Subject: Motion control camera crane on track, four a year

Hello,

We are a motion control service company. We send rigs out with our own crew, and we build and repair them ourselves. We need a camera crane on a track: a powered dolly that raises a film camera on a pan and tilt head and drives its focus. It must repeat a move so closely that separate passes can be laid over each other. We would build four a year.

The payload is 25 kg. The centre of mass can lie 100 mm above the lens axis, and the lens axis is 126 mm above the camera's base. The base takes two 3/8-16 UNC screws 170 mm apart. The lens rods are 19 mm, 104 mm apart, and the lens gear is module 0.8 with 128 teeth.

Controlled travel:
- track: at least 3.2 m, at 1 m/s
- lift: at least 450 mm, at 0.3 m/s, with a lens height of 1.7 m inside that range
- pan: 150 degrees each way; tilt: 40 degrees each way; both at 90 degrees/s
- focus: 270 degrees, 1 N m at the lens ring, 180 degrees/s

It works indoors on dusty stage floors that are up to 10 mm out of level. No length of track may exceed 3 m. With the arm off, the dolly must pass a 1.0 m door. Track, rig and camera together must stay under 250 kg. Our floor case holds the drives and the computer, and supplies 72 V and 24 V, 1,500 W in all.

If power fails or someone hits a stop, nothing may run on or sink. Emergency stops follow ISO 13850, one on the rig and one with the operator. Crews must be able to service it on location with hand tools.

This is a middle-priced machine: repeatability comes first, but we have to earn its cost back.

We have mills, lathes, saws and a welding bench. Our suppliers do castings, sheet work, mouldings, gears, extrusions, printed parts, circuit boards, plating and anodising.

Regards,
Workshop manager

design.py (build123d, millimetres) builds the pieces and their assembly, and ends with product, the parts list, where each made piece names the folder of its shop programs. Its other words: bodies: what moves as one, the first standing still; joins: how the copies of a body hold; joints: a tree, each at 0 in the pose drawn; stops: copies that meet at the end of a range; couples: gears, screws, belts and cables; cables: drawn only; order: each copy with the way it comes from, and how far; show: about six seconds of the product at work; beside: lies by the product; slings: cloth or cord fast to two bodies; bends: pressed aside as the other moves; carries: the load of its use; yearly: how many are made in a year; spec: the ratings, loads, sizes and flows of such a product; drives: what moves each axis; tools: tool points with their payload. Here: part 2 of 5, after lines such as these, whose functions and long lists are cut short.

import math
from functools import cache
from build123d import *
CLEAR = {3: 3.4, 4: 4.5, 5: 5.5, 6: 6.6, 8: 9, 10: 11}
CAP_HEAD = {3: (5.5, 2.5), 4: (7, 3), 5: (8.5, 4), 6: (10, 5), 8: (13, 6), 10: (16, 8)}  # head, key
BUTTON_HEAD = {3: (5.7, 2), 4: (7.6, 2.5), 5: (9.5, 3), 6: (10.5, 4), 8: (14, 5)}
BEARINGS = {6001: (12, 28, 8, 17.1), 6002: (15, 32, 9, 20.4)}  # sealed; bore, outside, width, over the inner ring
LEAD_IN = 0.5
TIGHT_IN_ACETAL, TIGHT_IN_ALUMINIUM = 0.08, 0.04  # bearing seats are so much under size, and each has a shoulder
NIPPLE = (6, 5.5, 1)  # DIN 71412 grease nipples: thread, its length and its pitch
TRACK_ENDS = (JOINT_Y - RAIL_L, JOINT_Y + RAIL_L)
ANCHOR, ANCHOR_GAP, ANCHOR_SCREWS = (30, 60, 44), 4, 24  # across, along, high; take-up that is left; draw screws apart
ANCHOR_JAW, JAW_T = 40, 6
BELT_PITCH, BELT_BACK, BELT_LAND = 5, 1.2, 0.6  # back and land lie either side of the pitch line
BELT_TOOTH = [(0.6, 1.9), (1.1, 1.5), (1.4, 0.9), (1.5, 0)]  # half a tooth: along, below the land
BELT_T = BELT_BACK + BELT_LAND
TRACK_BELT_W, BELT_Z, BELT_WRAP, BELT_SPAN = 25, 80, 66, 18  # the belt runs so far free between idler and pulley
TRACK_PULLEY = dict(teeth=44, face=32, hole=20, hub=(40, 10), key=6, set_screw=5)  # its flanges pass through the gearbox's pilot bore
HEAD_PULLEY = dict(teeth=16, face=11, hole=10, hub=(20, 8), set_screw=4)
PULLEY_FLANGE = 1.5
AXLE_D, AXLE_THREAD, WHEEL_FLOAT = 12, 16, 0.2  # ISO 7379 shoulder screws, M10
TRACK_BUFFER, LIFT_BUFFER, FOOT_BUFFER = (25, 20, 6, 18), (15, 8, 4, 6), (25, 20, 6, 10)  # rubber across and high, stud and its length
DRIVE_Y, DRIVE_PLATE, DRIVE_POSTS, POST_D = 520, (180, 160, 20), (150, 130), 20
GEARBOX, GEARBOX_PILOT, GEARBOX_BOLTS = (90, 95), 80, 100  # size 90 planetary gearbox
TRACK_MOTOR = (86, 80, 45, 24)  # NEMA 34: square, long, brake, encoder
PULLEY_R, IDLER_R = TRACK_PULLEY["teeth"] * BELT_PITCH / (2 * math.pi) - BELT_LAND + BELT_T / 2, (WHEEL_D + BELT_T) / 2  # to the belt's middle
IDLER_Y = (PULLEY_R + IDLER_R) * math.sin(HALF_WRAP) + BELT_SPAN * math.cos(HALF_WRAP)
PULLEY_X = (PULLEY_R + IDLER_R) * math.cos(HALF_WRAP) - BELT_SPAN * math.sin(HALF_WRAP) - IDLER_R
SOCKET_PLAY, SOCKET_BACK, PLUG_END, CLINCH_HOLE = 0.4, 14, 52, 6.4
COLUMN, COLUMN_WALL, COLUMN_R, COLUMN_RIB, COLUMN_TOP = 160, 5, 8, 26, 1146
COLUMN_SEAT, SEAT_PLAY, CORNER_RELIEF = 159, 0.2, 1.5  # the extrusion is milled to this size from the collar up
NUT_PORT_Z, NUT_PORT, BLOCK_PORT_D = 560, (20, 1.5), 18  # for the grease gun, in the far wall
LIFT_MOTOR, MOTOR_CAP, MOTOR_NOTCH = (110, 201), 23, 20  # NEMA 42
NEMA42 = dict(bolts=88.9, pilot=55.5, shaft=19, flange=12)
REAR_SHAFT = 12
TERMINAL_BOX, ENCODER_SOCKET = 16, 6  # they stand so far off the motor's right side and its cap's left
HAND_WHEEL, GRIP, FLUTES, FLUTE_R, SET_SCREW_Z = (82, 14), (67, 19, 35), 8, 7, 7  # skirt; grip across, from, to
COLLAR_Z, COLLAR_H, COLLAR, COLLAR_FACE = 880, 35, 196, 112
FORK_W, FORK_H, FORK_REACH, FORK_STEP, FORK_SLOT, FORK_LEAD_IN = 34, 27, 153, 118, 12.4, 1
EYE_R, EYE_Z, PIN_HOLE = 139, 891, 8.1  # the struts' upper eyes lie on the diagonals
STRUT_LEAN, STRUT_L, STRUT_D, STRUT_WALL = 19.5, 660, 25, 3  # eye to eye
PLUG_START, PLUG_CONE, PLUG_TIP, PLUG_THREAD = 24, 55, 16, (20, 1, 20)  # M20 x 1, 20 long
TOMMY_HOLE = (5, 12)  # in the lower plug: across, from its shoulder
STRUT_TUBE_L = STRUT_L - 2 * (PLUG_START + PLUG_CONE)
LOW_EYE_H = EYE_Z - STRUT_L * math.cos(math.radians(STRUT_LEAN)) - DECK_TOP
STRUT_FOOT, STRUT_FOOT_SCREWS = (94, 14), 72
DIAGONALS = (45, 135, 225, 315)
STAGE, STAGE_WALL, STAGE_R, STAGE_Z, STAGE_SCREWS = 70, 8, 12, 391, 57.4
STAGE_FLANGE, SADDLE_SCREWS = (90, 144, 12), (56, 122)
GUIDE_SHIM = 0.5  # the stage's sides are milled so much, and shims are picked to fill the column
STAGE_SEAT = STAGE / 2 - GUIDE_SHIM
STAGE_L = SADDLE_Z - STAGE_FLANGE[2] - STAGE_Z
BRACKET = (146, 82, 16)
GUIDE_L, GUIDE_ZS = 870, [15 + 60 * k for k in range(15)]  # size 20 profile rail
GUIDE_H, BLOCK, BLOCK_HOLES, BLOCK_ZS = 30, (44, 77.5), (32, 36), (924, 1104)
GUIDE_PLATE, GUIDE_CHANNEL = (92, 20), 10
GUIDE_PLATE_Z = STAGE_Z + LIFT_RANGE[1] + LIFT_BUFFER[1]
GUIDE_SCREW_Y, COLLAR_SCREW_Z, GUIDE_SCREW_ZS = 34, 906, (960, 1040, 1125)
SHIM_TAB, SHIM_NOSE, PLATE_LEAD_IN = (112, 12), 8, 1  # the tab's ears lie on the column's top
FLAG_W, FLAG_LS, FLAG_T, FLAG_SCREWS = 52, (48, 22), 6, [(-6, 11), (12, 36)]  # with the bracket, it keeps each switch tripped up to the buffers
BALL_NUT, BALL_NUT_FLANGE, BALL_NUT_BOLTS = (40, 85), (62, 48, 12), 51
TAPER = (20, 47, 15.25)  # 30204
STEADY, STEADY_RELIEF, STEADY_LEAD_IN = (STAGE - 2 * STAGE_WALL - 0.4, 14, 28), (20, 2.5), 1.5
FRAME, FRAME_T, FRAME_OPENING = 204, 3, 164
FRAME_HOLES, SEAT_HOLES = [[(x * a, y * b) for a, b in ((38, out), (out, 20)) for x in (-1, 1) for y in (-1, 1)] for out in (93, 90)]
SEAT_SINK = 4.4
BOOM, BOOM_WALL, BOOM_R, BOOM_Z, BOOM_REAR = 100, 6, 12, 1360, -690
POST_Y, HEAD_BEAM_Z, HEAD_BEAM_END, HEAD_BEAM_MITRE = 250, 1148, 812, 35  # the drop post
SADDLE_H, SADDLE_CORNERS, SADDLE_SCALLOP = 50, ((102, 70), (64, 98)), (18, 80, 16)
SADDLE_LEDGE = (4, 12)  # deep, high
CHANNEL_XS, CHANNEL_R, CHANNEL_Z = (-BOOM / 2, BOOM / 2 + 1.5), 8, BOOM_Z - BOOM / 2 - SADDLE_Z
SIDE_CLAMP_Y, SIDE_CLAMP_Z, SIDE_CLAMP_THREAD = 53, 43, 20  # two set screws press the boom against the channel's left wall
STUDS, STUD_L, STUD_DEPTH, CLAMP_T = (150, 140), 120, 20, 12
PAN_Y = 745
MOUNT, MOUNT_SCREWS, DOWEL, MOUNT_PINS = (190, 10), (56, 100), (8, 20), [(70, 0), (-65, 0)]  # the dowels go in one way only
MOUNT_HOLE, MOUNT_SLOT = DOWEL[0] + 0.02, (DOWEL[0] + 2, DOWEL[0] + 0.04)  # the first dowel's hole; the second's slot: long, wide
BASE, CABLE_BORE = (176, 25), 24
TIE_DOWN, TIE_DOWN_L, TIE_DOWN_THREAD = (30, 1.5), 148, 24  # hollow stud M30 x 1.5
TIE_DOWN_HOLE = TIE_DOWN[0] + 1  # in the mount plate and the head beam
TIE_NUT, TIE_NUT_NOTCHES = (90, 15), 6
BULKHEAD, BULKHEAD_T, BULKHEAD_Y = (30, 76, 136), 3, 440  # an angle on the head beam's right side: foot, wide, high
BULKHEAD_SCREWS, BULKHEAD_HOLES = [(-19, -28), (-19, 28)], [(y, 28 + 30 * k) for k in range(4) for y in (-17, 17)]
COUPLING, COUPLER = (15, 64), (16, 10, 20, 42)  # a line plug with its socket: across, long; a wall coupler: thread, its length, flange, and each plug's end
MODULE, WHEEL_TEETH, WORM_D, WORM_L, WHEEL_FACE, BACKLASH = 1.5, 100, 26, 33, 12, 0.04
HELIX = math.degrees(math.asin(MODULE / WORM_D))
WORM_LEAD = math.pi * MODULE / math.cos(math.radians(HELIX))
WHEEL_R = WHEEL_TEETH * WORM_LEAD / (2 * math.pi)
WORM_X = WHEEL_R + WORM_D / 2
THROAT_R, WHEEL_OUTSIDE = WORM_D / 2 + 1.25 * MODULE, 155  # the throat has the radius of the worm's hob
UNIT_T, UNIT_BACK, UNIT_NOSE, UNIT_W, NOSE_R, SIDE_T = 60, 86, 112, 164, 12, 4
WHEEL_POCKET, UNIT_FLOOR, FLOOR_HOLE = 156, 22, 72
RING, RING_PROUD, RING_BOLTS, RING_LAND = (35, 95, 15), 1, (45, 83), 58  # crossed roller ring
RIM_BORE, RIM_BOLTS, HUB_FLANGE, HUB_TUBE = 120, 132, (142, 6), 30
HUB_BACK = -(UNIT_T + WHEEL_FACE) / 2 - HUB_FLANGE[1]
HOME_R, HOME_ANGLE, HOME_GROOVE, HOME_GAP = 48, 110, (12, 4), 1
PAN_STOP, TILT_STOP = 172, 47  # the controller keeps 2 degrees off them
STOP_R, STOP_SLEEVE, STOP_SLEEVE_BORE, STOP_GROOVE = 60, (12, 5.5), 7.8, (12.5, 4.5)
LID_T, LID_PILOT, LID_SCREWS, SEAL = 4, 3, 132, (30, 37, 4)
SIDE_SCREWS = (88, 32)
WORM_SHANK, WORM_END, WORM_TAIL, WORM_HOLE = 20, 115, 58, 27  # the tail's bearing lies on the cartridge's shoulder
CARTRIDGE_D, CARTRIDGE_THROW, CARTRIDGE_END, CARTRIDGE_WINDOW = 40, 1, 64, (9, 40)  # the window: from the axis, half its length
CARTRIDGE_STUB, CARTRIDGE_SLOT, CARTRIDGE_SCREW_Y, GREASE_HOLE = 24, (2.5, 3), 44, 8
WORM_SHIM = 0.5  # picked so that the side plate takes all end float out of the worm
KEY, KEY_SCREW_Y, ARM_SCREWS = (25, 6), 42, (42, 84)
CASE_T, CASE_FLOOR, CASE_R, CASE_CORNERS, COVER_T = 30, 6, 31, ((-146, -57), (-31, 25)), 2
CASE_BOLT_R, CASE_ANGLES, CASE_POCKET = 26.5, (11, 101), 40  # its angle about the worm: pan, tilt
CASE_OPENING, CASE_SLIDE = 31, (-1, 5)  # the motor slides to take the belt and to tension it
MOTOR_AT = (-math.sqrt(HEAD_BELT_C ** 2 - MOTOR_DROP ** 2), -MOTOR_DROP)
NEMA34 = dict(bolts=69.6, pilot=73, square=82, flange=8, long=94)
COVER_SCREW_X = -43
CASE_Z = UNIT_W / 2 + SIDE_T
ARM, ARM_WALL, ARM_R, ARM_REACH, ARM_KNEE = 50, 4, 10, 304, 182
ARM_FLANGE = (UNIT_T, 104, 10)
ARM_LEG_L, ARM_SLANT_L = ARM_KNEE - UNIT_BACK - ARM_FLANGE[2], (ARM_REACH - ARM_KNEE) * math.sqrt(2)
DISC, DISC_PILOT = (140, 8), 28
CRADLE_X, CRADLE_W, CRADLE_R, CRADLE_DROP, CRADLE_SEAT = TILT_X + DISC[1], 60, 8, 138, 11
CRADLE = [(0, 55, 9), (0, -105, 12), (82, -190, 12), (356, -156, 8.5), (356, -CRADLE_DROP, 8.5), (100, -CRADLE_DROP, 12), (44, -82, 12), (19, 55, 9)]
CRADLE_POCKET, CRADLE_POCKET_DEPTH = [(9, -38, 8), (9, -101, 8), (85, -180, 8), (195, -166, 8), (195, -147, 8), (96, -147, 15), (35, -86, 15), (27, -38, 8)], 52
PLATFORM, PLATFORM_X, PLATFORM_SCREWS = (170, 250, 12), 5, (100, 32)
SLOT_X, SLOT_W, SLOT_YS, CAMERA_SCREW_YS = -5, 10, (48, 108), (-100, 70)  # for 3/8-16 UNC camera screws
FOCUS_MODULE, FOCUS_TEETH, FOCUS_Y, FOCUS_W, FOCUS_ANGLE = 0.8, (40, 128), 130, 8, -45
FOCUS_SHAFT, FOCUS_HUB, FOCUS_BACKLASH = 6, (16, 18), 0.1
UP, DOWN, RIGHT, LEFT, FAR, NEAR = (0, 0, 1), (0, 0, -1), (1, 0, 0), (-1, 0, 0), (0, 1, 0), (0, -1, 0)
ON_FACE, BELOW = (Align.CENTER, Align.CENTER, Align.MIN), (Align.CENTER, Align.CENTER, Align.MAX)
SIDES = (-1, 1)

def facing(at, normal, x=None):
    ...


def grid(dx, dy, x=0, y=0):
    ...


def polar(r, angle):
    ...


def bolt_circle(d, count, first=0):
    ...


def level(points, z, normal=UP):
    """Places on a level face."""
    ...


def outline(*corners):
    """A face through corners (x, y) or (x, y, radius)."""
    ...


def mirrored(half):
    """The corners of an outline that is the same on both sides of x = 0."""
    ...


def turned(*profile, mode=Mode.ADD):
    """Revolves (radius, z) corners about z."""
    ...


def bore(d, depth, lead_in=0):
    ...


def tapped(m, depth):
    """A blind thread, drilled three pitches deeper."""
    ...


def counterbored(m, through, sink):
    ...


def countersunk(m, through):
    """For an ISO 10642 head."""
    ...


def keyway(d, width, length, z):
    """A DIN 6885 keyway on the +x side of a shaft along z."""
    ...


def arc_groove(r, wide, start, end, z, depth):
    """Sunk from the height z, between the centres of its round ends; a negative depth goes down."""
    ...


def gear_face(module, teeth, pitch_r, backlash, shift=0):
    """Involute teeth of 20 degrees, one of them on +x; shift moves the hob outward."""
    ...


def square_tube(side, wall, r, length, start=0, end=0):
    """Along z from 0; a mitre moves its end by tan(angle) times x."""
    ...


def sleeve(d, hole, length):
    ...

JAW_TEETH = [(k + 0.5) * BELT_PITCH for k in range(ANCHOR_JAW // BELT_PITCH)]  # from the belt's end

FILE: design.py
def make_collar():
    """Four forks on the diagonals take the struts' eyes."""
    notch = (COLLAR + COLLAR_FACE) / 2 / math.sqrt(2)  # how far out the forks' sides begin
    shoulder = (COLLAR - COLLAR_FACE) / 2 / math.sqrt(2)
    half = [(notch, -shoulder, 5), (notch, -FORK_W / 2, 6.5), (FORK_REACH, -FORK_W / 2, 2)]
    fork = [*half, *[(x, -y, r) for x, y, r in half[::-1]]]
    with BuildPart() as collar:
        with BuildSketch():
            add(outline(*[(*tuple(Vector(x, y).rotate(Axis.Z, a))[:2], r) for a in DIAGONALS for x, y, r in fork]))
            RectangleRounded(COLUMN_SEAT + SEAT_PLAY, COLUMN_SEAT + SEAT_PLAY, COLUMN_R, mode=Mode.SUBTRACT)
            with GridLocations(*[COLUMN - 2 * (COLUMN_R - CORNER_RELIEF)] * 2, 2, 2):  # the column's corners stay as extruded
                Circle(COLUMN_R, mode=Mode.SUBTRACT)
            with PolarLocations(FORK_REACH, 4, DIAGONALS[0]):
                SlotOverall(2 * (FORK_REACH - EYE_R + 16), FORK_SLOT, mode=Mode.SUBTRACT)
                Polygon((-FORK_LEAD_IN, -FORK_SLOT / 2), (0, -FORK_SLOT / 2 - FORK_LEAD_IN), (0, FORK_SLOT / 2 + FORK_LEAD_IN), (-FORK_LEAD_IN, FORK_SLOT / 2), align=None, mode=Mode.SUBTRACT)
        extrude(amount=COLLAR_H)
        chamfer(max(collar.faces().sort_by(Axis.Z)[0].inner_wires(), key=lambda wire: wire.length).edges().filter_by(GeomType.LINE), LEAD_IN)
        with BuildSketch(Plane.XY.offset(FORK_H)):
            with PolarLocations(FORK_STEP, 4, DIAGONALS[0]):
                Rectangle(FORK_REACH, FORK_W + 2, align=(Align.MIN, Align.CENTER))
        extrude(amount=COLLAR_H, mode=Mode.SUBTRACT)
        with Locations(*[Rot(0, 0, a) * facing((EYE_R, FORK_W / 2, EYE_Z - COLLAR_Z), FAR) for a in DIAGONALS]):
            bore(PIN_HOLE, FORK_W)
        with Locations(*[facing((s * COLLAR / 2, e * GUIDE_SCREW_Y, COLLAR_SCREW_Z - COLLAR_Z), (s, 0, 0)) for s in SIDES for e in SIDES]):
            counterbored(6, (COLLAR - COLUMN_SEAT) / 2, 7)
        with Locations(*level(SEAT_HOLES, 0, DOWN)):
            counterbored(4, COLLAR_H, SEAT_SINK)
    return collar.part


def make_strut_tube():
    with BuildPart() as tube:
        with BuildSketch():
            Circle(STRUT_D / 2)
            Circle(STRUT_D / 2 - STRUT_WALL, mode=Mode.SUBTRACT)
        extrude(amount=STRUT_TUBE_L)
        with Locations(facing((0, 0, 0), DOWN), Pos(0, 0, STRUT_TUBE_L)):
            bore(PLUG_THREAD[0], PLUG_THREAD[2] + 3)
    return tube.part


def make_strut_plug():
    """The tapered end of a strut, locked in its tube with retaining compound; its shoulder is at z = 0."""
    d, pitch, long = PLUG_THREAD
    with BuildPart() as plug:
        turned((0, -long), (d / 2 - pitch, -long), (d / 2, pitch - long), (d / 2, -3), (d / 2 - pitch, -3), (d / 2 - pitch, 0), (STRUT_D / 2, 0), (STRUT_D / 2, 3), (PLUG_TIP / 2, PLUG_CONE), (0, PLUG_CONE))
        with Locations((0, 0, PLUG_CONE)):
            tapped(8, 24)
    return plug.part


def make_left_hand_plug():
    """Its M8 is left-handed, so a tommy bar turns the strut like a turnbuckle: that sets the column plumb, and takes the play out of the pins."""
    with BuildPart() as plug:
        add(make_strut_plug())
        with Locations(facing((STRUT_D / 2, 0, TOMMY_HOLE[1]), RIGHT)):
            bore(TOMMY_HOLE[0], STRUT_D)
    return plug.part


def make_strut_foot():
    with BuildPart() as foot:
        with BuildSketch(Plane.XZ):
            add(outline(*mirrored([(STRUT_FOOT[0] / 2, 0), (STRUT_FOOT[0] / 2, STRUT_FOOT[1], 3), (22, STRUT_FOOT[1], 6.5), (12, LOW_EYE_H + 13, 8)])))
        extrude(amount=FORK_W / 2, both=True)
        with Locations((0, 0, LOW_EYE_H - 15)):
            Box(STRUT_FOOT[0], FORK_SLOT, LOW_EYE_H, align=ON_FACE, mode=Mode.SUBTRACT)
        with Locations(facing((0, FORK_W / 2, LOW_EYE_H), FAR)):
            bore(PIN_HOLE, FORK_W)
        with Locations(*level([(s * STRUT_FOOT_SCREWS / 2, 0) for s in SIDES], STRUT_FOOT[1])):
            bore(CLEAR[8], STRUT_FOOT[1])
    return foot.part


def make_hand_wheel():
    """Turns the lift by hand, while the brake's lever is held down. A set screw bears on the shaft's flat."""
    (skirt, skirt_h), (grip, low, high) = HAND_WHEEL, GRIP
    with BuildPart() as wheel:
        turned((0, 0), (skirt / 2 - LEAD_IN, 0), (skirt / 2, LEAD_IN), (skirt / 2, skirt_h), (grip / 2, low), (grip / 2, high - 1), (grip / 2 - 1, high), (0, high))
        with BuildSketch(Plane.XY.offset(low + 1)):
            with PolarLocations(grip / 2 + 2, FLUTES):
                Circle(FLUTE_R)
        extrude(amount=high, mode=Mode.SUBTRACT)
        with Locations(facing((0, 0, 0), DOWN)):
            bore(REAR_SHAFT, 22, LEAD_IN)
        with Locations(facing((skirt / 2, 0, SET_SCREW_Z), RIGHT)):
            bore(7, skirt / 2 - 20)
            bore(6, skirt / 2 - 3)
    return wheel.part


# ---------------------------------------------------------------- Lift

NUT_HOLES = [polar(BALL_NUT_BOLTS / 2, a) for a in (0, 45, 135, 180, 225, 315)]  # DIN 69051 form B


def make_stage_tube():
    """Two sides are milled flat and parallel for the rails. The flange is MIG-welded on, with a fillet of 6 all round."""
    with BuildPart() as tube:
        add(square_tube(STAGE, STAGE_WALL, STAGE_R, STAGE_L))
        with GridLocations(2 * STAGE_SEAT + STAGE, 1, 2, 1):
            Box(STAGE, STAGE, STAGE_L, align=ON_FACE, mode=Mode.SUBTRACT)
        with Locations(*[facing((s * STAGE_SEAT, 0, z), (s, 0, 0)) for s in SIDES for z in GUIDE_ZS]):
            bore(5, STAGE_WALL)
        with Locations(*[facing((x, STAGE / 2, z), FAR) for x, z in FLAG_SCREWS]):
            bore(5, STAGE_WALL)
        with Locations(*level(grid(STAGE_SCREWS, STAGE_SCREWS), 0, DOWN)):
            tapped(5, 11)
    return tube.part


def make_stage_flange():
    with BuildPart() as flange:
        with BuildSketch():
            RectangleRounded(*STAGE_FLANGE[:2], 8)
            Circle(15, mode=Mode.SUBTRACT)  # drains the blacking bath
        extrude(amount=STAGE_FLANGE[2])
        with Locations(*level(grid(*SADDLE_SCREWS), STAGE_FLANGE[2])):
            bore(10, STAGE_FLANGE[2])
    return flange.part


def make_nut_bracket():
    """Its ends meet the buffers, and its far side trips the lower limit switch."""
    with BuildPart() as bracket:
        with BuildSketch():
            RectangleRounded(*BRACKET[:2], 6)
        extrude(amount=BRACKET[2])
        with Locations(facing((0, 0, 0), DOWN)):
            bore(BALL_NUT[0], BRACKET[2], LEAD_IN)
        with Locations(*level(NUT_HOLES, 0, DOWN)):
            bore(6, BRACKET[2])
        with Locations(*level(grid(STAGE_SCREWS, STAGE_SCREWS), 0, DOWN)):
            counterbored(5, BRACKET[2], 5.5)
    return bracket.part


def make_limit_flag():
    """Stands on the bracket, flush with its far side. y runs up."""
    with BuildPart() as flag:
        with BuildSketch():
            add(outline((-FLAG_W / 2, 0, 2), (FLAG_W / 2, 0, 2), (FLAG_W / 2, FLAG_LS[0], 2), (0, FLAG_LS[0], 2), (0, FLAG_LS[1], 4), (-FLAG_W / 2, FLAG_LS[1], 2)))
        extrude(amount=-FLAG_T)
        with Locations(*level(FLAG_SCREWS, -FLAG_T, DOWN)):
            countersunk(5, FLAG_T)
    return flag.part


GUIDE_HOLES = [(s * GUIDE_SCREW_Y, z - GUIDE_PLATE_Z) for s in SIDES for z in (COLLAR_SCREW_Z, *GUIDE_SCREW_ZS)]


def make_guide_shim():
    """Hangs by its tab with the holes in line, and is pulled out by it for another try."""
    half, long, (tab, tab_h) = GUIDE_PLATE[0] / 2, COLUMN_TOP - GUIDE_PLATE_Z, SHIM_TAB
    with BuildPart() as shim:
        with BuildSketch():
            add(outline(*mirrored([(half - SHIM_NOSE / 2, 0, 2), (half, SHIM_NOSE, 2), (half, long, 1), (tab / 2, long, 2), (tab / 2, long + tab_h, 2)])))
            with Locations(*GUIDE_HOLES):
                Circle(4, mode=Mode.SUBTRACT)
        extrude(amount=GUIDE_SHIM)
    return shim.part


def make_guide_plate():
    """Holds two guide blocks in a channel. Its shim is at z = 0; y runs up."""
    long = COLUMN_TOP - GUIDE_PLATE_Z
    with BuildPart() as plate:
        with Locations((0, long / 2, 0)):
            Box(GUIDE_PLATE[0], long, GUIDE_PLATE[1], align=BELOW)
        chamfer(plate.edges().group_by(Axis.Z)[-1], PLATE_LEAD_IN)
        with Locations((0, long / 2, -GUIDE_PLATE[1])):
            Box(BLOCK[0] + 0.1, long, GUIDE_CHANNEL, align=ON_FACE, mode=Mode.SUBTRACT)
        with Locations(*[(*p, 0) for z in BLOCK_ZS for p in grid(*BLOCK_HOLES, 0, z - GUIDE_PLATE_Z)]):
            counterbored(5, GUIDE_PLATE[1] - GUIDE_CHANNEL, 5.2)
        with Locations(*GUIDE_HOLES):
            bore(6, GUIDE_PLATE[1])
        with Locations(facing((GUIDE_SCREW_Y, 0, -GUIDE_PLATE[1] / 2), NEAR)):
            tapped(LIFT_BUFFER[2], 9)
    return plate.part


def make_steady():
    """Steadies the top of the ball screw on a 6002 bearing. Its pads are milled to suit the stage's measured bore, and the reliefs between them pass the tube's weld seam."""
    (side, h, hole), (wide, deep) = STEADY, STEADY_RELIEF
    corner = [(side / 2 - deep, wide / 2 - deep, 4), (side / 2, wide / 2 + deep, 4), (side / 2, side / 2, 8), (wide / 2 + deep, side / 2, 4), (wide / 2 - deep, side / 2 - deep, 4)]
    with BuildPart() as steady:
        with BuildSketch():
            add(outline(*mirrored([*[(x, -y, r) for x, y, r in corner[::-1]], *corner])))
        extrude(amount=h)
        chamfer(steady.edges().group_by(Axis.Z)[-1], STEADY_LEAD_IN)
        Hole(hole / 2)
        with Locations(facing((0, 0, 0), DOWN)):
            bore(BEARINGS[6002][1] - TIGHT_IN_ACETAL, BEARINGS[6002][2], LEAD_IN)
    return steady.part


def bellows_frame(holes, d):
    with BuildPart() as frame:
        with BuildSketch() as plan:
            Rectangle(FRAME, FRAME)
            chamfer(plan.vertices(), 8)
            RectangleRounded(FRAME_OPENING, FRAME_OPENING, COLUMN_R + 2, mode=Mode.SUBTRACT)
            with Locations(*holes):
                Circle(d / 2, mode=Mode.SUBTRACT)
        extrude(amount=FRAME_T)
    return frame.part


def make_bellows_frame():
    return bellows_frame(FRAME_HOLES, CLEAR[4])


def make_bellows_seat():
    """The lower frame is tapped, and screwed down from under the collar, so that the bellows can be lifted."""
    return bellows_frame(SEAT_HOLES, 4)


# ---------------------------------------------------------------- Boom

def saddle_outline():
    (a, b), (c, d) = SADDLE_CORNERS
    return outline(*mirrored([(c, -d, 3), (a, -b, 3), (a, b, 3), (c, d, 3)]))


def make_saddle():
    with BuildPart() as saddle:
        extrude(saddle_outline(), amount=SADDLE_H)
        with BuildSketch(Plane.XZ):
            with Locations((CHANNEL_XS[0], CHANNEL_Z)):
                RectangleRounded(CHANNEL_XS[1] - CHANNEL_XS[0], BOOM, CHANNEL_R, align=(Align.MIN, Align.MIN))
        extrude(amount=FRAME, both=True, mode=Mode.SUBTRACT)
        with Locations(*[(0, s * SADDLE_CORNERS[1][1], SADDLE_LEDGE[1]) for s in SIDES]):
            Box(FRAME, 2 * SADDLE_LEDGE[0], SADDLE_H, align=ON_FACE, mode=Mode.SUBTRACT)
        with BuildSketch(Plane.XY.offset(SADDLE_H)):
            with GridLocations(2 * SADDLE_CORNERS[0][0], 1, 2, 1):
                RectangleRounded(2 * SADDLE_SCALLOP[0], SADDLE_SCALLOP[1], 11)
        extrude(amount=-SADDLE_SCALLOP[2], mode=Mode.SUBTRACT)
        with Locations(*level(grid(*STUDS), SADDLE_H)):
            tapped(10, STUD_DEPTH + 2)
        with Locations(*level(grid(*SADDLE_SCREWS), CHANNEL_Z)):
            counterbored(10, CHANNEL_Z, 10.5)
        with Locations(*[facing((SADDLE_CORNERS[0][0], s * SIDE_CLAMP_Y, SIDE_CLAMP_Z), RIGHT) for s in SIDES]):
            bore(8, SADDLE_CORNERS[0][0] - CHANNEL_XS[1])
            bore(CLEAR[8], SADDLE_CORNERS[0][0] - CHANNEL_XS[1] - SIDE_CLAMP_THREAD)
        with Locations(*level(FRAME_HOLES, 0, DOWN)):
            tapped(4, 9)
    return saddle.part


def make_clamp_plate():
    with BuildPart() as plate:
        with BuildSketch():
            add(saddle_outline())
            with GridLocations(*STUDS, 2, 2):
                Circle(CLEAR[10] / 2, mode=Mode.SUBTRACT)
        extrude(amount=CLAMP_T)
    return plate.part


# The boom's three tubes are TIG-welded all round their mitres, with filler 5356. They run along z, with x up in the two level ones. Each is (length, first mitre, second mitre).
BOOM_CUTS = (POST_Y - BOOM_REAR, 0, 45)
POST_CUTS = (BOOM_Z - HEAD_BEAM_Z, -45, -45)
HEAD_BEAM_CUTS = (HEAD_BEAM_END - POST_Y, 45, HEAD_BEAM_MITRE)


def make_boom():
    return square_tube(BOOM, BOOM_WALL, BOOM_R, *BOOM_CUTS)


def make_drop_post():
    return square_tube(BOOM, BOOM_WALL, BOOM_R, *POST_CUTS)


def make_head_beam():
    with BuildPart() as beam:
        add(square_tube(BOOM, BOOM_WALL, BOOM_R, *HEAD_BEAM_CUTS))
        with Locations(facing((BOOM / 2, 0, PAN_Y - POST_Y), RIGHT)):
            bore(TIE_DOWN_HOLE, BOOM)
        with Locations(*[facing((BOOM / 2, y, z), RIGHT) for y, z in grid(*MOUNT_SCREWS, 0, PAN_Y - POST_Y)]):
            bore(6, BOOM_WALL)
        with Locations(*[facing((up, BOOM / 2, BULKHEAD_Y + along - POST_Y), FAR) for along, up in BULKHEAD_SCREWS]):
            bore(5, BOOM_WALL)
    return beam.part


def make_bulkhead():
    """The loom ends on it, and the head's leads plug in from the other side."""
    (foot, wide, high), t = BULKHEAD, BULKHEAD_T
    with BuildPart() as angle:
        with BuildSketch(Plane.XZ):
            add(outline((0, 0, 2 * t), (0, high), (-t, high), (-t, t, t), (-foot, t), (-foot, 0)))
        extrude(amount=wide / 2, both=True)
        with Locations(*level(BULKHEAD_SCREWS, t)):
            bore(CLEAR[5], t)
        with Locations(*[facing((0, y, z), RIGHT) for y, z in BULKHEAD_HOLES]):
            bore(COUPLER[0] + SOCKET_PLAY, t)
    return angle.part


def make_mount_plate():
    """A reamed hole sets the head's place, and a slot that points at it sets the head's aim. The tie-down stud passes clear."""
    hole, slot = MOUNT_PINS
    with BuildPart() as plate:
        with BuildSketch():
            Circle(MOUNT[0] / 2)
            Circle(TIE_DOWN_HOLE / 2, mode=Mode.SUBTRACT)
            with Locations(slot):
                SlotOverall(*MOUNT_SLOT, mode=Mode.SUBTRACT)
        extrude(amount=MOUNT[1])
        chamfer(plate.faces().sort_by(Axis.Z)[-1].inner_wires().sort_by(Axis.X)[0].edges(), LEAD_IN)
        with Locations(*level(grid(*MOUNT_SCREWS), MOUNT[1])):
            countersunk(6, MOUNT[1])
        with Locations(*level([hole], MOUNT[1])):
            bore(MOUNT_HOLE, MOUNT[1], LEAD_IN)
    return plate.part


INNER_BOLTS, OUTER_BOLTS = bolt_circle(RING_BOLTS[0], 8, 22.5), bolt_circle(RING_BOLTS[1], 8)
SPIGOT_R = RING[0] / 2 - 0.01


def stop_arc(swing):
    """The centres of a stop groove's ends. The housing's dowel stands at -x, and its sleeve meets them after so many degrees each way."""
    half = swing - math.degrees((STOP_GROOVE[0] - STOP_SLEEVE[0]) / 2 / STOP_R)
    return 180 - half, 180 + half


def make_head_base():
    """The pan unit's inner ring stands on it, and its groove ends the pan. Two fitted dowels keep the head's aim on the mount plate."""
    (d, h), hole, c = BASE, TIE_DOWN[0] / 2, LEAD_IN
    with BuildPart() as base:
        turned((hole, 0), (d / 2 - 1, 0), (d / 2, 1), (d / 2, h - 2), (d / 2 - 1, h - 1), (RING_LAND / 2, h - 1), (RING_LAND / 2, h), (SPIGOT_R, h), (SPIGOT_R, h + 5 - c), (SPIGOT_R - c, h + 5), (hole, h + 5))
        with Locations(*level(INNER_BOLTS, 0, DOWN)):
            counterbored(4, h, h - 13)
        with Locations(*level(MOUNT_PINS, 0, DOWN)):
            bore(DOWEL[0] - 0.02, 13)
        arc_groove(STOP_R, STOP_GROOVE[0], *stop_arc(PAN_STOP), h - 1, -STOP_GROOVE[1])
    return base.part


def make_tie_down_stud():
    """Hollow, for the head's cables. The plain middle is turned under the threads' root."""
    (d, pitch), half = TIE_DOWN, TIE_DOWN_L / 2
    end = [(d / 2 - pitch, half - TIE_DOWN_THREAD - pitch), (d / 2, half - TIE_DOWN_THREAD), (d / 2, half - pitch), (d / 2 - pitch, half), (CABLE_BORE / 2 + 1, half), (CABLE_BORE / 2, half - 1)]
    with BuildPart() as stud:
        turned(*end, *[(r, -z) for r, z in end[::-1]])
    return stud.part


def make_tie_down_nut():
    """Drawn up with a hook spanner."""
    (d, h), hole = TIE_NUT, TIE_DOWN[0] / 2
    with BuildPart() as nut:
        turned((hole, 0), (d / 2 - 1, 0), (d / 2, 1), (d / 2, h - 1), (d / 2 - 1, h), (hole, h))
        with BuildSketch():
            with PolarLocations(d / 2 + 3, TIE_NUT_NOTCHES, 30):
                Circle(11)
        extrude(amount=h, mode=Mode.SUBTRACT)
    return nut.part


# ---------------------------------------------------------------- Gear unit

WORM = facing((WORM_X, 0, -UNIT_T / 2), FAR, LEFT)  # the worm's place in the unit
FLIP = Pos(0, 0, -UNIT_T) * Rot(180, 0, 0)  # from the belt's side of the unit to the other
CARTRIDGE = WORM * Pos(0, -CARTRIDGE_THROW)
SIDE_HOLES = grid(*SIDE_SCREWS, WORM_X, 0)  # these and the next in the worm's plane
CASE_HOLES = [bolt_circle(2 * CASE_BOLT_R, 3, a) for a in CASE_ANGLES]
RIM_HOLES = bolt_circle(RIM_BOLTS, 6)
CASE_MOTOR_HOLES = grid(NEMA34["bolts"], NEMA34["bolts"], *MOTOR_AT)
COVER_HOLES = [(x, y) for x in (CASE_MOTOR_HOLES[0][0], COVER_SCREW_X) for _, y in CASE_MOTOR_HOLES[:2]]


def unit_outline():
    """The housing as seen along the worm, in the worm's plane."""
    return outline((WORM_X + UNIT_BACK, -UNIT_T / 2), (WORM_X + UNIT_BACK, UNIT_T / 2), (WORM_X - UNIT_NOSE, UNIT_T / 2, NOSE_R), (WORM_X - UNIT_NOSE, -UNIT_T / 2, NOSE_R))


def make_gear_housing():
    with BuildPart() as housing:
        extrude(WORM * unit_outline(), amount=UNIT_W / 2, both=True)
        bore(RING[1], RING[2] - RING_PROUD, LEAD_IN)
        bore(FLOOR_HOLE, UNIT_FLOOR)
        with Locations(*level(OUTER_BOLTS, RING_PROUD - RING[2])):
            bore(4, UNIT_FLOOR)
        with Locations(facing((0, 0, -UNIT_T), DOWN)):
            bore(WHEEL_POCKET, UNIT_T - UNIT_FLOOR)
        with Locations(*level(grid(LID_SCREWS, LID_SCREWS), -UNIT_T, DOWN)):
            tapped(4, 9)
        for end, holes in ((WORM, CASE_HOLES[0] + CASE_HOLES[1]), (FLIP * WORM, CASE_HOLES[0])):
            with Locations(end * Pos(0, 0, UNIT_W / 2)):
                with Locations(*SIDE_HOLES, *holes):
                    tapped(4, 10)
        with Locations(WORM * Pos(0, 0, UNIT_W / 2)):
            bore(WORM_HOLE, UNIT_W)
        with Locations(CARTRIDGE * Pos(0, 0, UNIT_W / 2)):
            bore(CARTRIDGE_D, UNIT_W / 2 + CARTRIDGE_END, LEAD_IN)
        with Locations(*level([(WORM_X, s * CARTRIDGE_SCREW_Y) for s in (-1, 0, 1)], -UNIT_T, DOWN)):  # two set screws, and the grease nipple between them
            bore(6, UNIT_T / 2)
        with Locations((-STOP_R, 0)):
            bore(DOWEL[0] - 0.02, DOWEL[1] - STOP_SLEEVE[1])
        with Locations(facing((-UNIT_BACK, 0, -UNIT_T / 2), LEFT, UP)):
            Box(KEY[0], UNIT_W, KEY[1], mode=Mode.SUBTRACT)
            with GridLocations(*ARM_SCREWS, 2, 2):
                tapped(6, 12)
            with Locations(*[(0, s * KEY_SCREW_Y, -KEY[1] / 2) for s in SIDES]):
                tapped(4, 8)
    return housing.part


def make_worm_cartridge():
    """Holds both of the worm's bearings off its own centre. Turned by the slot in its stub, it brings the worm into the wheel, 0.017 a degree, until the backlash is gone; two set screws then lock it."""
    r, stub, mouth, c = CARTRIDGE_D / 2 - 0.015, CARTRIDGE_STUB / 2, UNIT_W / 2 - 0.2, LEAD_IN
    with BuildPart() as cartridge:
        turned((0, -CASE_Z), (stub - c, -CASE_Z), (stub, c - CASE_Z), (stub, -CARTRIDGE_END), (r - 1, -CARTRIDGE_END), (r, 1 - CARTRIDGE_END), (r, mouth), (0, mouth))
        with Locations((0, CARTRIDGE_THROW, mouth)):
            bore(BEARINGS[6002][1], mouth + WORM_TAIL, c)
            bore(WORM_HOLE, mouth + WORM_TAIL + 2)
        with Locations((CARTRIDGE_WINDOW[0], 0)):
            Box(CARTRIDGE_D, CARTRIDGE_D, 2 * CARTRIDGE_WINDOW[1], align=(Align.MIN, Align.CENTER, Align.CENTER), mode=Mode.SUBTRACT)
        with Locations((0, 0, -CASE_Z)):
            Box(CARTRIDGE_D, *CARTRIDGE_SLOT, align=ON_FACE, mode=Mode.SUBTRACT)
        with Locations(facing((0, -CARTRIDGE_D / 2, 0), NEAR)):
            bore(GREASE_HOLE, CARTRIDGE_D / 2)
    return cartridge.part

def make_side_plate():
    """On the belt's side it keeps the worm's bearing and the cartridge in."""
    with BuildPart() as plate:
        with BuildSketch():
            add(unit_outline())
            Circle(WORM_HOLE / 2, mode=Mode.SUBTRACT)
            with Locations(*CASE_HOLES[0], *CASE_HOLES[1]):
                Circle(CLEAR[4] / 2, mode=Mode.SUBTRACT)
        extrude(amount=SIDE_T)
        with Locations(*level(SIDE_HOLES, SIDE_T)):
            countersunk(4, SIDE_T)
    return plate.part


def make_gear_lid():
    """Its pilot centres the seal on the hub; the seal is pressed in from outside, against a shoulder."""
    pilot, top = WHEEL_POCKET / 2 - 0.05, LID_T + LID_PILOT
    with BuildPart() as lid:
        with BuildSketch():
            RectangleRounded(UNIT_W, UNIT_W, 16)
            with GridLocations(LID_SCREWS, LID_SCREWS, 2, 2):
                Circle(CLEAR[4] / 2, mode=Mode.SUBTRACT)
        extrude(amount=LID_T)
        turned((0, LID_T), (pilot, LID_T), (pilot, top - LEAD_IN), (pilot - LEAD_IN, top), (0, top))
        with Locations(facing((0, 0, 0), DOWN)):
            bore(SEAL[1], SEAL[2], LEAD_IN)
            bore(SEAL[1] - 3, top)
        with Locations((*polar(HOME_R, HOME_ANGLE), top)):
            bore(8, top)
    return lid.part


WORM_JOURNAL = BEARINGS[6002][0] + 0.01  # k6
TAIL_JOURNAL = BEARINGS[6002][0] - 0.01  # g5: it slides in and out of its bearing, which can't pass the wheel


def make_worm_blank(stock=0):
    """stock: what is left a side on the journals, for grinding."""
    wide, tip, shank, c = BEARINGS[6002][2], WORM_D / 2 + MODULE, WORM_SHANK / 2, LEAD_IN
    half = lambda end, journal: [(tip, WORM_L / 2 - (tip - shank) / 2), (shank, WORM_L / 2 + (tip - shank) / 2), (shank, end - wide), (journal / 2 + stock, end - wide), (journal / 2 + stock, end - c - stock), (journal / 2 - c, end)]
    seat = HEAD_PULLEY["hole"] / 2 - 0.01
    with BuildPart() as blank:
        turned((0, -WORM_TAIL), *[(r, -z) for r, z in half(WORM_TAIL, TAIL_JOURNAL)[::-1]], *half(UNIT_W / 2 - WORM_SHIM, WORM_JOURNAL), (seat, UNIT_W / 2 - WORM_SHIM), (seat, WORM_END - c), (seat - c, WORM_END), (0, WORM_END))
    return blank.part


WORM_ROOT = WORM_D / 2 - 1.25 * MODULE
WORM_GAP = WORM_LEAD / 2 - 2 * 1.25 * MODULE * math.tan(math.radians(20))  # the groove's width at its root
PULLEY_FLAT = (0.5, 10)  # deep, long


def make_worm():
    """One start, right hand, flanks of 20 degrees; the groove is on +x at z = 0. The thread is induction-hardened, and the journals are ground after."""
    # The flanks are polished where a thread grinder would finish them
    rise = 2.25 * MODULE + 0.3
    mouth = WORM_GAP + 2 * rise * math.tan(math.radians(20))
    section = Plane.XZ * outline((WORM_ROOT, -WORM_GAP / 2), (WORM_ROOT + rise, -mouth / 2), (WORM_ROOT + rise, mouth / 2), (WORM_ROOT, WORM_GAP / 2))
    turn = Solid.sweep(section, Wire([Edge.make_helix(WORM_LEAD, WORM_LEAD, WORM_ROOT)]), is_frenet=True)
    with BuildPart() as worm:
        add(make_worm_blank())
        for k in range(-5, 5):
            add(Pos(0, 0, k * WORM_LEAD) * turn, mode=Mode.SUBTRACT)
        with Locations((HEAD_PULLEY["hole"] / 2 - PULLEY_FLAT[0], 0, WORM_END)):
            Box(2, 8, PULLEY_FLAT[1], align=(Align.MIN, Align.CENTER, Align.MAX), mode=Mode.SUBTRACT)
    return worm.part


def throat(z):
    """How much further out the teeth lie, so far from the wheel's middle."""
    return THROAT_R - math.sqrt(THROAT_R ** 2 - z ** 2)


def make_wheel_blank():
    """Before its throat is turned."""
    r, half, c = WHEEL_OUTSIDE / 2, WHEEL_FACE / 2, LEAD_IN
    with BuildPart() as blank:
        turned((RIM_BORE / 2 + c, -half), (r, -half), (r, half), (RIM_BORE / 2, half), (RIM_BORE / 2, c - half))
        with Locations(*level(RIM_HOLES, half)):
            bore(5, WHEEL_FACE)
    return blank.part


def make_worm_wheel():
    """A throated bronze rim: its teeth wrap the worm, and touch it along a line. The pair is run in together."""
    twist = math.degrees(math.tan(math.radians(HELIX)) / WHEEL_R)
    with BuildPart() as wheel:
        loft([Pos(0, 0, z) * Rot(0, 0, z * twist) * gear_face(MODULE, WHEEL_TEETH, WHEEL_R, BACKLASH, throat(z)) for z in (-WHEEL_FACE / 2, 0, WHEEL_FACE / 2)])
        add(make_wheel_blank(), mode=Mode.INTERSECT)
    return wheel.part


HOME_ARC = [HOME_ANGLE + 90 + s * (90 - math.degrees(HOME_GROOVE[0] / 2 / HOME_R)) for s in SIDES]


def make_wheel_hub():
    """Carries the rim on the ring; cables pass through its tube, on which the seal runs. A groove round half of its back tells the switch on which side of home it is."""
    ring, rim, web, tail, c = RING_PROUD - RING[2], HUB_BACK + HUB_FLANGE[1], -UNIT_FLOOR - 6, -UNIT_T - LID_T - 2, LEAD_IN
    pilot, hole = RIM_BORE / 2 - 0.02, CABLE_BORE / 2
    with BuildPart() as hub:
        turned((hole, ring + 4), (hole + 1, ring + 5), (SPIGOT_R - c, ring + 5), (SPIGOT_R, ring + 5 - c), (SPIGOT_R, ring), (RING_LAND / 2, ring), (RING_LAND / 2, web), (pilot - c, web), (pilot, web - c), (pilot, rim),
               (HUB_FLANGE[0] / 2, rim), (HUB_FLANGE[0] / 2, HUB_BACK), (HUB_TUBE / 2, HUB_BACK), (HUB_TUBE / 2, tail + 1.5), (HUB_TUBE / 2 - 0.7, tail), (hole + 1, tail), (hole, tail + 1))
        with Locations(*level(INNER_BOLTS, HUB_BACK, DOWN)):
            bore(CLEAR[4], ring - HUB_BACK)
        with Locations(*level(RIM_HOLES, HUB_BACK, DOWN)):
            bore(CLEAR[5], HUB_FLANGE[1])
        arc_groove(HOME_R, HOME_GROOVE[0], *HOME_ARC, HUB_BACK, HOME_GROOVE[1])
    return hub.part


def make_belt_case():
    """The worm is at the origin; the motor is screwed to the underside."""
    (x0, y0), (x1, y1) = CASE_CORNERS
    with BuildPart() as case:
        with BuildSketch():
            add(outline((x0, y0, 4), (x1, y0, 4), (x1, -CASE_R, 6.5), (CASE_R, -CASE_R, CASE_R), (CASE_R, CASE_R, CASE_R), (x1 + 3, CASE_R, 6), (x1 - 7, y1, 8), (x0, y1, 4)))
        extrude(amount=CASE_T)
        with BuildSketch(Plane.XY.offset(CASE_FLOOR)):
            SlotCenterPoint((MOTOR_AT[0] / 2, MOTOR_AT[1] / 2), (0, 0), CASE_POCKET)
        extrude(amount=CASE_T, mode=Mode.SUBTRACT)
        Hole(CASE_OPENING / 2)
        for wide, deep in ((CASE_OPENING, CASE_FLOOR), (NEMA34["pilot"] + 0.2, 2.5)):
            with BuildSketch():
                with Locations((MOTOR_AT[0] + sum(CASE_SLIDE) / 2, MOTOR_AT[1])):
                    SlotCenterToCenter(CASE_SLIDE[1] - CASE_SLIDE[0], wide)
            extrude(amount=deep, mode=Mode.SUBTRACT)
        with Locations(*level(CASE_MOTOR_HOLES, 0, DOWN)):
            tapped(4, 10)
        with Locations(*level(COVER_HOLES, CASE_T)):
            tapped(5, 9)
        with Locations(*level(bolt_circle(2 * CASE_BOLT_R, 3), CASE_T)):
            bore(CLEAR[4], CASE_T)
    return case.part


def make_motor_cover():
    (x0, y0), (x1, y1) = CASE_CORNERS
    with BuildPart() as cover:
        with BuildSketch():
            add(outline((x0, y0, 4), (x1, y0, 4), (x1, y1, 1), (x0, y1, 4)))
            with Locations(*COVER_HOLES):
                Circle(CLEAR[5] / 2, mode=Mode.SUBTRACT)
        extrude(amount=COVER_T)
    return cover.part


def make_pulley_cover():
    seam = CASE_CORNERS[1][0] + 0.5
    with BuildPart() as cover:
        with BuildSketch():
            add(outline((seam, -CASE_R, 1), (CASE_R, -CASE_R, CASE_R), (CASE_R, CASE_R, CASE_R), (seam, CASE_R, 4)))
            with PolarLocations(CASE_BOLT_R, 3):
                Circle(CLEAR[4] / 2, mode=Mode.SUBTRACT)
        extrude(amount=COVER_T)
    return cover.part


# ---------------------------------------------------------------- Arms

ARM_LEG_CUTS, ARM_SLANT_CUTS = (ARM_LEG_L, 0, -22.5), (ARM_SLANT_L, 22.5, -22.5)  # +x is the inside of the bend; TIG-welded in a jig, with filler 5356


def make_arm_leg():
    return square_tube(ARM, ARM_WALL, ARM_R, *ARM_LEG_CUTS)


def make_arm_slant():
    return square_tube(ARM, ARM_WALL, ARM_R, *ARM_SLANT_CUTS)


def make_arm_flange():
    with BuildPart() as flange:
        with BuildSketch():
            RectangleRounded(*ARM_FLANGE[:2], 4)
        extrude(amount=ARM_FLANGE[2])
        Box(KEY[0], ARM_FLANGE[1], KEY[1], mode=Mode.SUBTRACT)
        with Locations(*level(grid(*ARM_SCREWS), ARM_FLANGE[2])):
            bore(CLEAR[6], ARM_FLANGE[2])
        with Locations((0, 0, ARM_FLANGE[2])):  # vents the welded arm
            bore(6.6, ARM_FLANGE[2])
    return flange.part


def make_arm_key():
    with BuildPart() as key:
        Box(KEY[0] - 0.04, ARM_FLANGE[1], KEY[1] - 0.2, align=ON_FACE)
        with Locations(*[(0, s * KEY_SCREW_Y, KEY[1] - 0.2) for s in SIDES]):
            countersunk(4, KEY[1])
    return key.part


def make_output_disc():
    """Covers the tilt ring, and centres the inner arm on it. Its groove ends the tilt before the lens rods reach the pan unit."""
    (d, top), hole, pilot, c = DISC, CABLE_BORE / 2, DISC_PILOT / 2 - 0.02, LEAD_IN
    with BuildPart() as disc:
        turned((hole, RING_PROUD - 5), (SPIGOT_R - c, RING_PROUD - 5), (SPIGOT_R, RING_PROUD - 5 + c), (SPIGOT_R, RING_PROUD), (RING_LAND / 2, RING_PROUD), (RING_LAND / 2, RING_PROUD + 1), (d / 2, RING_PROUD + 1),
               (d / 2, top - 1), (d / 2 - 1, top), (pilot, top), (pilot, top + 5 - c), (pilot - c, top + 5), (hole, top + 5))
        with Locations(*level(INNER_BOLTS, top)):
            bore(CLEAR[4], top)
        arc_groove(STOP_R, STOP_GROOVE[0], *stop_arc(TILT_STOP), RING_PROUD + 1, STOP_GROOVE[1])
    return disc.part


PLATFORM_HOLES = grid(*PLATFORM_SCREWS, PLATFORM_X, 0)


def make_inner_arm():
    """Tapers toward both ends, and is pocketed from the far side. The tilt axis is x."""
    with BuildPart() as arm:
        with BuildSketch(Plane.XZ):
            add(outline(*CRADLE))
        extrude(amount=CRADLE_W / 2, both=True)
        fillet([edge for face in arm.faces().filter_by(Axis.Y) for edge in face.edges()], CRADLE_R)
        with BuildSketch(Plane.XZ.offset(-CRADLE_W / 2)):
            add(outline(*CRADLE_POCKET))
        extrude(amount=CRADLE_POCKET_DEPTH, mode=Mode.SUBTRACT)
        with Locations(facing((0, 0, 0), LEFT, UP)):
            bore(DISC_PILOT, 40)
        with Locations(*[facing((40, y, z), RIGHT) for z, y in INNER_BOLTS]):
            counterbored(4, 40, 40 - CRADLE_SEAT)
        with Locations(*level([(x - CRADLE_X, y) for x, y in PLATFORM_HOLES], -CRADLE_DROP)):
            tapped(6, 12)
    return arm.part


def make_platform():
    with BuildPart() as platform:
        with BuildSketch():
            with Locations((PLATFORM_X, 0)):
                RectangleRounded(*PLATFORM[:2], 8)
            for s in SIDES:  # the camera slides in these for balance
                SlotCenterPoint((SLOT_X, s * sum(SLOT_YS) / 2), (SLOT_X, s * SLOT_YS[1]), SLOT_W, mode=Mode.SUBTRACT)
        extrude(amount=PLATFORM[2])
        with Locations(*level(PLATFORM_HOLES, PLATFORM[2])):
            counterbored(6, PLATFORM[2], 6.5)
    return platform.part


def make_focus_pinion():
    with BuildPart() as pinion:
        extrude(gear_face(FOCUS_MODULE, FOCUS_TEETH[0], FOCUS_MODULE * FOCUS_TEETH[0] / 2, FOCUS_BACKLASH), amount=FOCUS_W)
        Cylinder(FOCUS_HUB[0] / 2, FOCUS_HUB[1], align=ON_FACE)
        Hole(FOCUS_SHAFT / 2)
        with Locations(facing((FOCUS_HUB[0] / 2, 0, (FOCUS_W + FOCUS_HUB[1]) / 2), RIGHT)):
            bore(4, FOCUS_HUB[0] / 2 - 1)
    return pinion.part


# ---------------------------------------------------------------- Bought parts

def hex_socket(key, top, depth):
    with BuildSketch(Plane.XY.offset(top)) as socket:
        RegularPolygon(key / 2, 6, major_radius=False)
    extrude(socket.sketch, amount=-depth, mode=Mode.SUBTRACT)


@cache
def make_screw(standard, m, length):
    shank = [(0, -length), (0.4 * m, -length), (m / 2, 0.1 * m - length)]
    with BuildPart() as screw:
        if standard == "ISO4762":
            head, key = CAP_HEAD[m]
            turned(*shank, (m / 2, 0), (head / 2, 0), (head / 2, 0.9 * m), (head / 2 - 0.1 * m, m), (0, m))
            hex_socket(key, m, 0.55 * m)
        elif standard == "ISO7380":
            head, key = BUTTON_HEAD[m]
            turned(*shank, (m / 2, 0), (head / 2, 0), (head / 2, 0.08 * m), (0.43 * head, 0.27 * m), (0.33 * head, 0.44 * m), (0.21 * head, 0.55 * m), (0, 0.55 * m))
            hex_socket(key, 0.55 * m, 0.33 * m)
        elif standard == "ISO10642":
            turned(*shank, (m / 2, -0.62 * m), (1.12 * m, 0), (0, 0))
            hex_socket(BUTTON_HEAD[m][1], 0, 0.44 * m)
        else:  # set screws, and threaded rod
            turned(*shank, (m / 2, 0), (0, 0))
            if standard != "ROD":
                hex_socket(m / 2, 0, 0.39 * length)
    return screw.part


def make_nut(m, flats, high):
    with BuildPart() as nut:
        with BuildSketch():
            RegularPolygon(flats / 2, 6, major_radius=False)
        extrude(amount=high)
        turned((m / 2, 0), (flats / 2, 0), (0.58 * flats, 0.06 * flats), (0.58 * flats, high - 0.06 * flats), (flats / 2, high), (m / 2, high), mode=Mode.INTERSECT)
    return nut.part


def make_locking_nut(m, flats, high, top):
    """ISO 7040, with its nylon insert from high to top."""
    with BuildPart() as nut:
        add(make_nut(m, flats, high))
        turned((m / 2, high), (0.47 * flats, high), (0.4 * flats, top), (m / 2, top))
    return nut.part


def make_clinch_nut():
    with BuildPart() as nut:
        turned((2.5, -0.9), (CLINCH_HOLE / 2, -0.9), (CLINCH_HOLE / 2, 0), (4.35, 0), (4.35, 2), (2.5, 2))
    return nut.part


def make_dowel(d, length):
    with BuildPart() as dowel:
        Cylinder(d / 2, length, align=ON_FACE)
        chamfer(dowel.edges().filter_by(GeomType.CIRCLE), 0.6)
    return dowel.part


def make_grease_nipple(angled=False):
    """DIN 71412 A, or C with its head along -x."""
    (d, deep, _), (flats, high) = NIPPLE, (9, 12.5) if angled else (7, 3)
    with BuildPart() as head:
        turned((0, 0), (3, 0), (2.45, 1.4), (2.45, 2.8), (3.25, 3.8), (3.25, 4.9), (1.6, 7.5), (0, 7.5))
    with BuildPart() as nipple:
        Cylinder(d / 2, deep, align=BELOW)
        with BuildSketch():
            RegularPolygon(flats / 2, 6, major_radius=False, rotation=30)
        extrude(amount=high)
        with Locations(facing((-flats / 2, 0, 8), LEFT) if angled else Pos(0, 0, high)):
            add(head.part)
    return nipple.part


def make_port_plug():
    with BuildPart() as plug:
        turned((0, -6), (NUT_PORT[0] / 2, -6), (NUT_PORT[0] / 2, 0), (12, 0), (12, 2), (11, 3), (0, 3))
        hex_socket(8, 3, 5)
    return plug.part


def make_key(width, length):
    """DIN 6885 A, lying along z with its underside on x = 0."""
    with BuildPart() as key:
        with BuildSketch(Plane.YZ):
            SlotOverall(length, width, rotation=90)
        extrude(amount=width)
    return key.part


def make_shoulder_screw(shoulder):
    with BuildPart() as screw:
        turned((0, -shoulder - AXLE_THREAD), (5, -shoulder - AXLE_THREAD), (5, -shoulder), (AXLE_D / 2 - 0.015, -shoulder), (AXLE_D / 2 - 0.015, 0), (9, 0), (9, 8), (8, 9), (0, 9))
        hex_socket(6, 9, 5)
    return screw.part


def make_bearing(size, ring=None):
    """One of its two rings; the balls that tie them together are left out"""
    hole, outside, wide, middle = BEARINGS[size]
    return sleeve(middle if ring == "inner" else outside, middle + 0.1 if ring == "outer" else hole, wide)


def make_taper_cup():
    with BuildPart() as cup:
        turned((18.2, 0), (TAPER[1] / 2 - 1, 0), (TAPER[1] / 2, 1), (TAPER[1] / 2, 12), (21, 12))
    return cup.part


def make_taper_cone():
    """With its rollers and cage as one ring"""
    with BuildPart() as cone:
        turned((TAPER[0] / 2, 1.25), (18.45, 1.25), (20.95, 12), (20.5, 13.5), (16, 13.5), (16, TAPER[2]), (TAPER[0] / 2, TAPER[2]))
    return cone.part


RING_RACE = [(0, 0), (0, 3.3), (4.2, 7.5), (0, 11.7), (0, 15)]  # the rollers' vee, from their circle


def make_outer_ring():
    with BuildPart() as ring:
        turned(*[(33.1 + r, z) for r, z in RING_RACE], (RING[1] / 2, RING[2]), (RING[1] / 2, 0.7), (RING[1] / 2 - 0.7, 0))
        with Locations(*level(OUTER_BOLTS, RING[2])):
            counterbored(4, RING[2], 4.4)
    return ring.part


def make_inner_ring():
    with BuildPart() as ring:
        turned(*[(33 + r, z) for r, z in RING_RACE], (RING[0] / 2, RING[2]), (RING[0] / 2, 0))
        with Locations(*level(INNER_BOLTS, RING[2])):
            bore(4, RING[2])
    return ring.part


def make_seal(hole, outside, wide):
    with BuildPart() as seal:
        turned((outside / 2, 0), (outside / 2, wide), (hole / 2 + 0.6, wide), (hole / 2, 1), (hole / 2 + 0.8, 0.5), (hole / 2 + 1.4, wide - 1), (outside / 2 - 1, wide - 1), (outside / 2 - 1, 0))
    return seal.part


def make_pulley(teeth, face, hole, hub, key=0, phase=0, set_screw=0, flanges=(True, True)):
    """HTD 5M, hub up. Keyway and set screw point along x. A motor's pulley has no flange on the side from which its endless belt slides on."""
    r, high = teeth * BELT_PITCH / (2 * math.pi) - BELT_LAND, face + 2 * PULLEY_FLANGE
    with BuildPart() as pulley:
        with BuildSketch(Plane.XY.offset(PULLEY_FLANGE)):
            Circle(r)
            with PolarLocations(r, teeth, phase):
                SlotOverall(4.4, 3.2, mode=Mode.SUBTRACT)
        extrude(amount=face)
        for z, flanged in zip((0, high - PULLEY_FLANGE), flanges):
            with Locations((0, 0, z)):
                Cylinder(r + 2.4 if flanged else hub[0] / 2, PULLEY_FLANGE, align=ON_FACE)
        with Locations((0, 0, high)):
            Cylinder(hub[0] / 2, hub[1], align=ON_FACE)
        Hole(hole / 2)
        if key:
            Box(hole / 2 + 0.4 * key + 0.3, key, 100, align=(Align.MIN, Align.CENTER, Align.CENTER), mode=Mode.SUBTRACT)
        if set_screw:
            with Locations(facing((hub[0] / 2, 0, high + hub[1] / 2), RIGHT)):
                bore(set_screw, hub[0] / 2)
    return pulley.part


def make_belt(teeth, centres, width):
    """An endless belt on two equal pulleys, the second at +x."""
    r = teeth * BELT_PITCH / (2 * math.pi)
    lap = centres + math.pi * r

    def point(s, out):
        second, s = divmod(s, lap)
        angle = max(s - centres, 0) / r
        x, y = min(s, centres) + (r + out) * math.sin(angle), (r + out) * math.cos(angle)
        return (centres - x, -y) if second else (x, y)

    tooth = [(-u, depth) for u, depth in BELT_TOOTH[::-1]] + BELT_TOOTH
    with BuildPart() as belt:
        with BuildSketch():
            SlotCenterPoint((centres / 2, 0), (0, 0), 2 * (r + BELT_BACK))
            Polygon(*[point((k + 0.5) * BELT_PITCH + u, -BELT_LAND - depth) for k in range(round(2 * lap / BELT_PITCH)) for u, depth in tooth], align=None, mode=Mode.SUBTRACT)
        extrude(amount=width / 2, both=True)
    return belt.part


BELT_ENDS = [end - s * (ANCHOR_GAP + ANCHOR[1] - ANCHOR_JAW) - DRIVE_Y for s, end in zip(SIDES, TRACK_ENDS)]


def make_track_belt():
    """Stretched between the anchors; the idlers bend it round the pulley. Its teeth, on +x, are drawn only in the jaws"""
    half = BELT_WRAP / 2

    def flank(x):
        on_pulley = [(PULLEY_X - polar(PULLEY_R - x, a)[0], polar(PULLEY_R - x, a)[1]) for a in (-half, 0, half)]
        on_idler = [[(-IDLER_R + polar(IDLER_R + x, a)[0], s * (IDLER_Y - polar(IDLER_R + x, a)[1])) for a in (0, half / 2, half)] for s in SIDES]
        return [Edge.make_line((x, BELT_ENDS[0]), on_idler[0][0]), Edge.make_three_point_arc(*on_idler[0]), Edge.make_line(on_idler[0][2], on_pulley[0]), Edge.make_three_point_arc(*on_pulley),
                Edge.make_line(on_pulley[2], on_idler[1][2]), Edge.make_three_point_arc(*on_idler[1]), Edge.make_line(on_idler[1][0], (x, BELT_ENDS[1]))]

    with BuildPart() as belt:
        with BuildSketch():
            make_face(flank(-BELT_T / 2) + flank(BELT_T / 2) + [Edge.make_line((-BELT_T / 2, y), (BELT_T / 2, y)) for y in BELT_ENDS])
            for s, end in zip(SIDES, BELT_ENDS):
                for along in JAW_TEETH:
                    add(outline(*[(BELT_T / 2 + depth, end - s * along + u) for u, depth in mirrored(BELT_TOOTH)]))
        extrude(amount=TRACK_BELT_W / 2, both=True)
    return belt.part


def make_buffer(d, high, stud, long):
    with BuildPart() as buffer:
        turned((0, -long), (stud / 2, -long), (stud / 2, 0), (d / 2, 0), (d / 2, high - 2), (d / 2 - 2, high), (0, high))
    return buffer.part


def make_sensor(d, long):
    """Its face is at z = 0 and its lead leaves at the top."""
    with BuildPart() as sensor:
        turned((0, 0), (d / 2, 0), (d / 2, long), (d / 4, long), (d / 4, long + 4), (0, long + 4))
    return sensor.part


def make_track_motor():
    """Gearbox, motor, brake and encoder, shaft down. The lever frees the brake, to push the dolly by hand."""
    (side, long), (motor, motor_l, brake, encoder) = GEARBOX, TRACK_MOTOR
    back = long + motor_l
    with BuildPart() as case:
        for wide, r, low, high in ((side, 8, 0, 14), (side - 4, side / 2 - 2.1, 14, long - 20), (side, 8, long - 20, long), (motor, 10, long, back), (motor - 2, motor / 2 - 1.1, back, back + brake), (60, 8, back + brake, back + brake + encoder)):
            with BuildSketch(Plane.XY.offset(low)):
                RectangleRounded(wide, wide, r)
            extrude(amount=high - low)
        barrel((0, 0, back + brake / 2), (0, motor, back + brake / 2), 8)
        Cylinder(GEARBOX_PILOT / 2 - 0.02, 3, align=BELOW)
        with Locations(facing((0, 0, -3), DOWN)):
            bore(TRACK_PULLEY["hole"] + 0.1, 44)
        with Locations(*level(bolt_circle(GEARBOX_BOLTS, 4, 45), 0, DOWN)):
            bore(6, 14)
    return case.part


TRACK_KEY_Z, MOTOR_KEY_Z = -28, -32


def make_track_shaft():
    with BuildPart() as shaft:
        with Locations((0, 0, -52)):
            Cylinder(TRACK_PULLEY["hole"] / 2, 92, align=ON_FACE)
        keyway(TRACK_PULLEY["hole"], 6, 36, TRACK_KEY_Z)
    return shaft.part


def lift_motor_section():
    side = LIFT_MOTOR[0]
    with BuildSketch() as section:
        Rectangle(side, side)
        with GridLocations(side, side, 2, 2):
            RectangleRounded(2 * MOTOR_NOTCH, 2 * MOTOR_NOTCH, 9, mode=Mode.SUBTRACT)
        fillet([v for v in section.vertices() if max(abs(v.X), abs(v.Y)) > side / 2 - 0.1], 4)
    return section.sketch


def make_lift_motor():
    with BuildPart() as motor:
        extrude(lift_motor_section(), amount=LIFT_MOTOR[1])
        with BuildSketch():
            RectangleRounded(LIFT_MOTOR[0] + 1, LIFT_MOTOR[0] + 1, 5)
            with GridLocations(NEMA42["bolts"], NEMA42["bolts"], 2, 2):
                Circle(4.3, mode=Mode.SUBTRACT)
        extrude(amount=NEMA42["flange"])
        block(LIFT_MOTOR[0] / 2, LIFT_MOTOR[0] / 2 + TERMINAL_BOX, -17, 17, 70, 190, 2)
        Cylinder(NEMA42["pilot"] / 2, 1.5, align=BELOW)
        Hole(NEMA42["shaft"] / 2 + 0.05)
    return motor.part


def make_lift_motor_cap():
    with BuildPart() as cap:
        extrude(lift_motor_section(), amount=MOTOR_CAP)
        chamfer(cap.faces().sort_by(Axis.Z)[-1].outer_wire().edges(), 1.5)
        block(-LIFT_MOTOR[0] / 2 - ENCODER_SOCKET, -LIFT_MOTOR[0] / 2, -14, 14, 5, 19, 1)
        Hole(NEMA42["shaft"] / 2 + 0.05)
    return cap.part


def make_lift_rotor():
    d, back = NEMA42["shaft"], LIFT_MOTOR[1] + MOTOR_CAP
    with BuildPart() as rotor:
        turned((0, -49), (d / 2, -49), (d / 2, back), (REAR_SHAFT / 2 - 0.01, back), (REAR_SHAFT / 2 - 0.01, back + 24), (0, back + 24))
        keyway(d, 6, 25, MOTOR_KEY_Z)
        with Locations((REAR_SHAFT / 2 - 0.5, 0, back + 4)):
            Box(2, 8, 20, align=(Align.MIN, Align.CENTER, Align.MIN), mode=Mode.SUBTRACT)
    return rotor.part
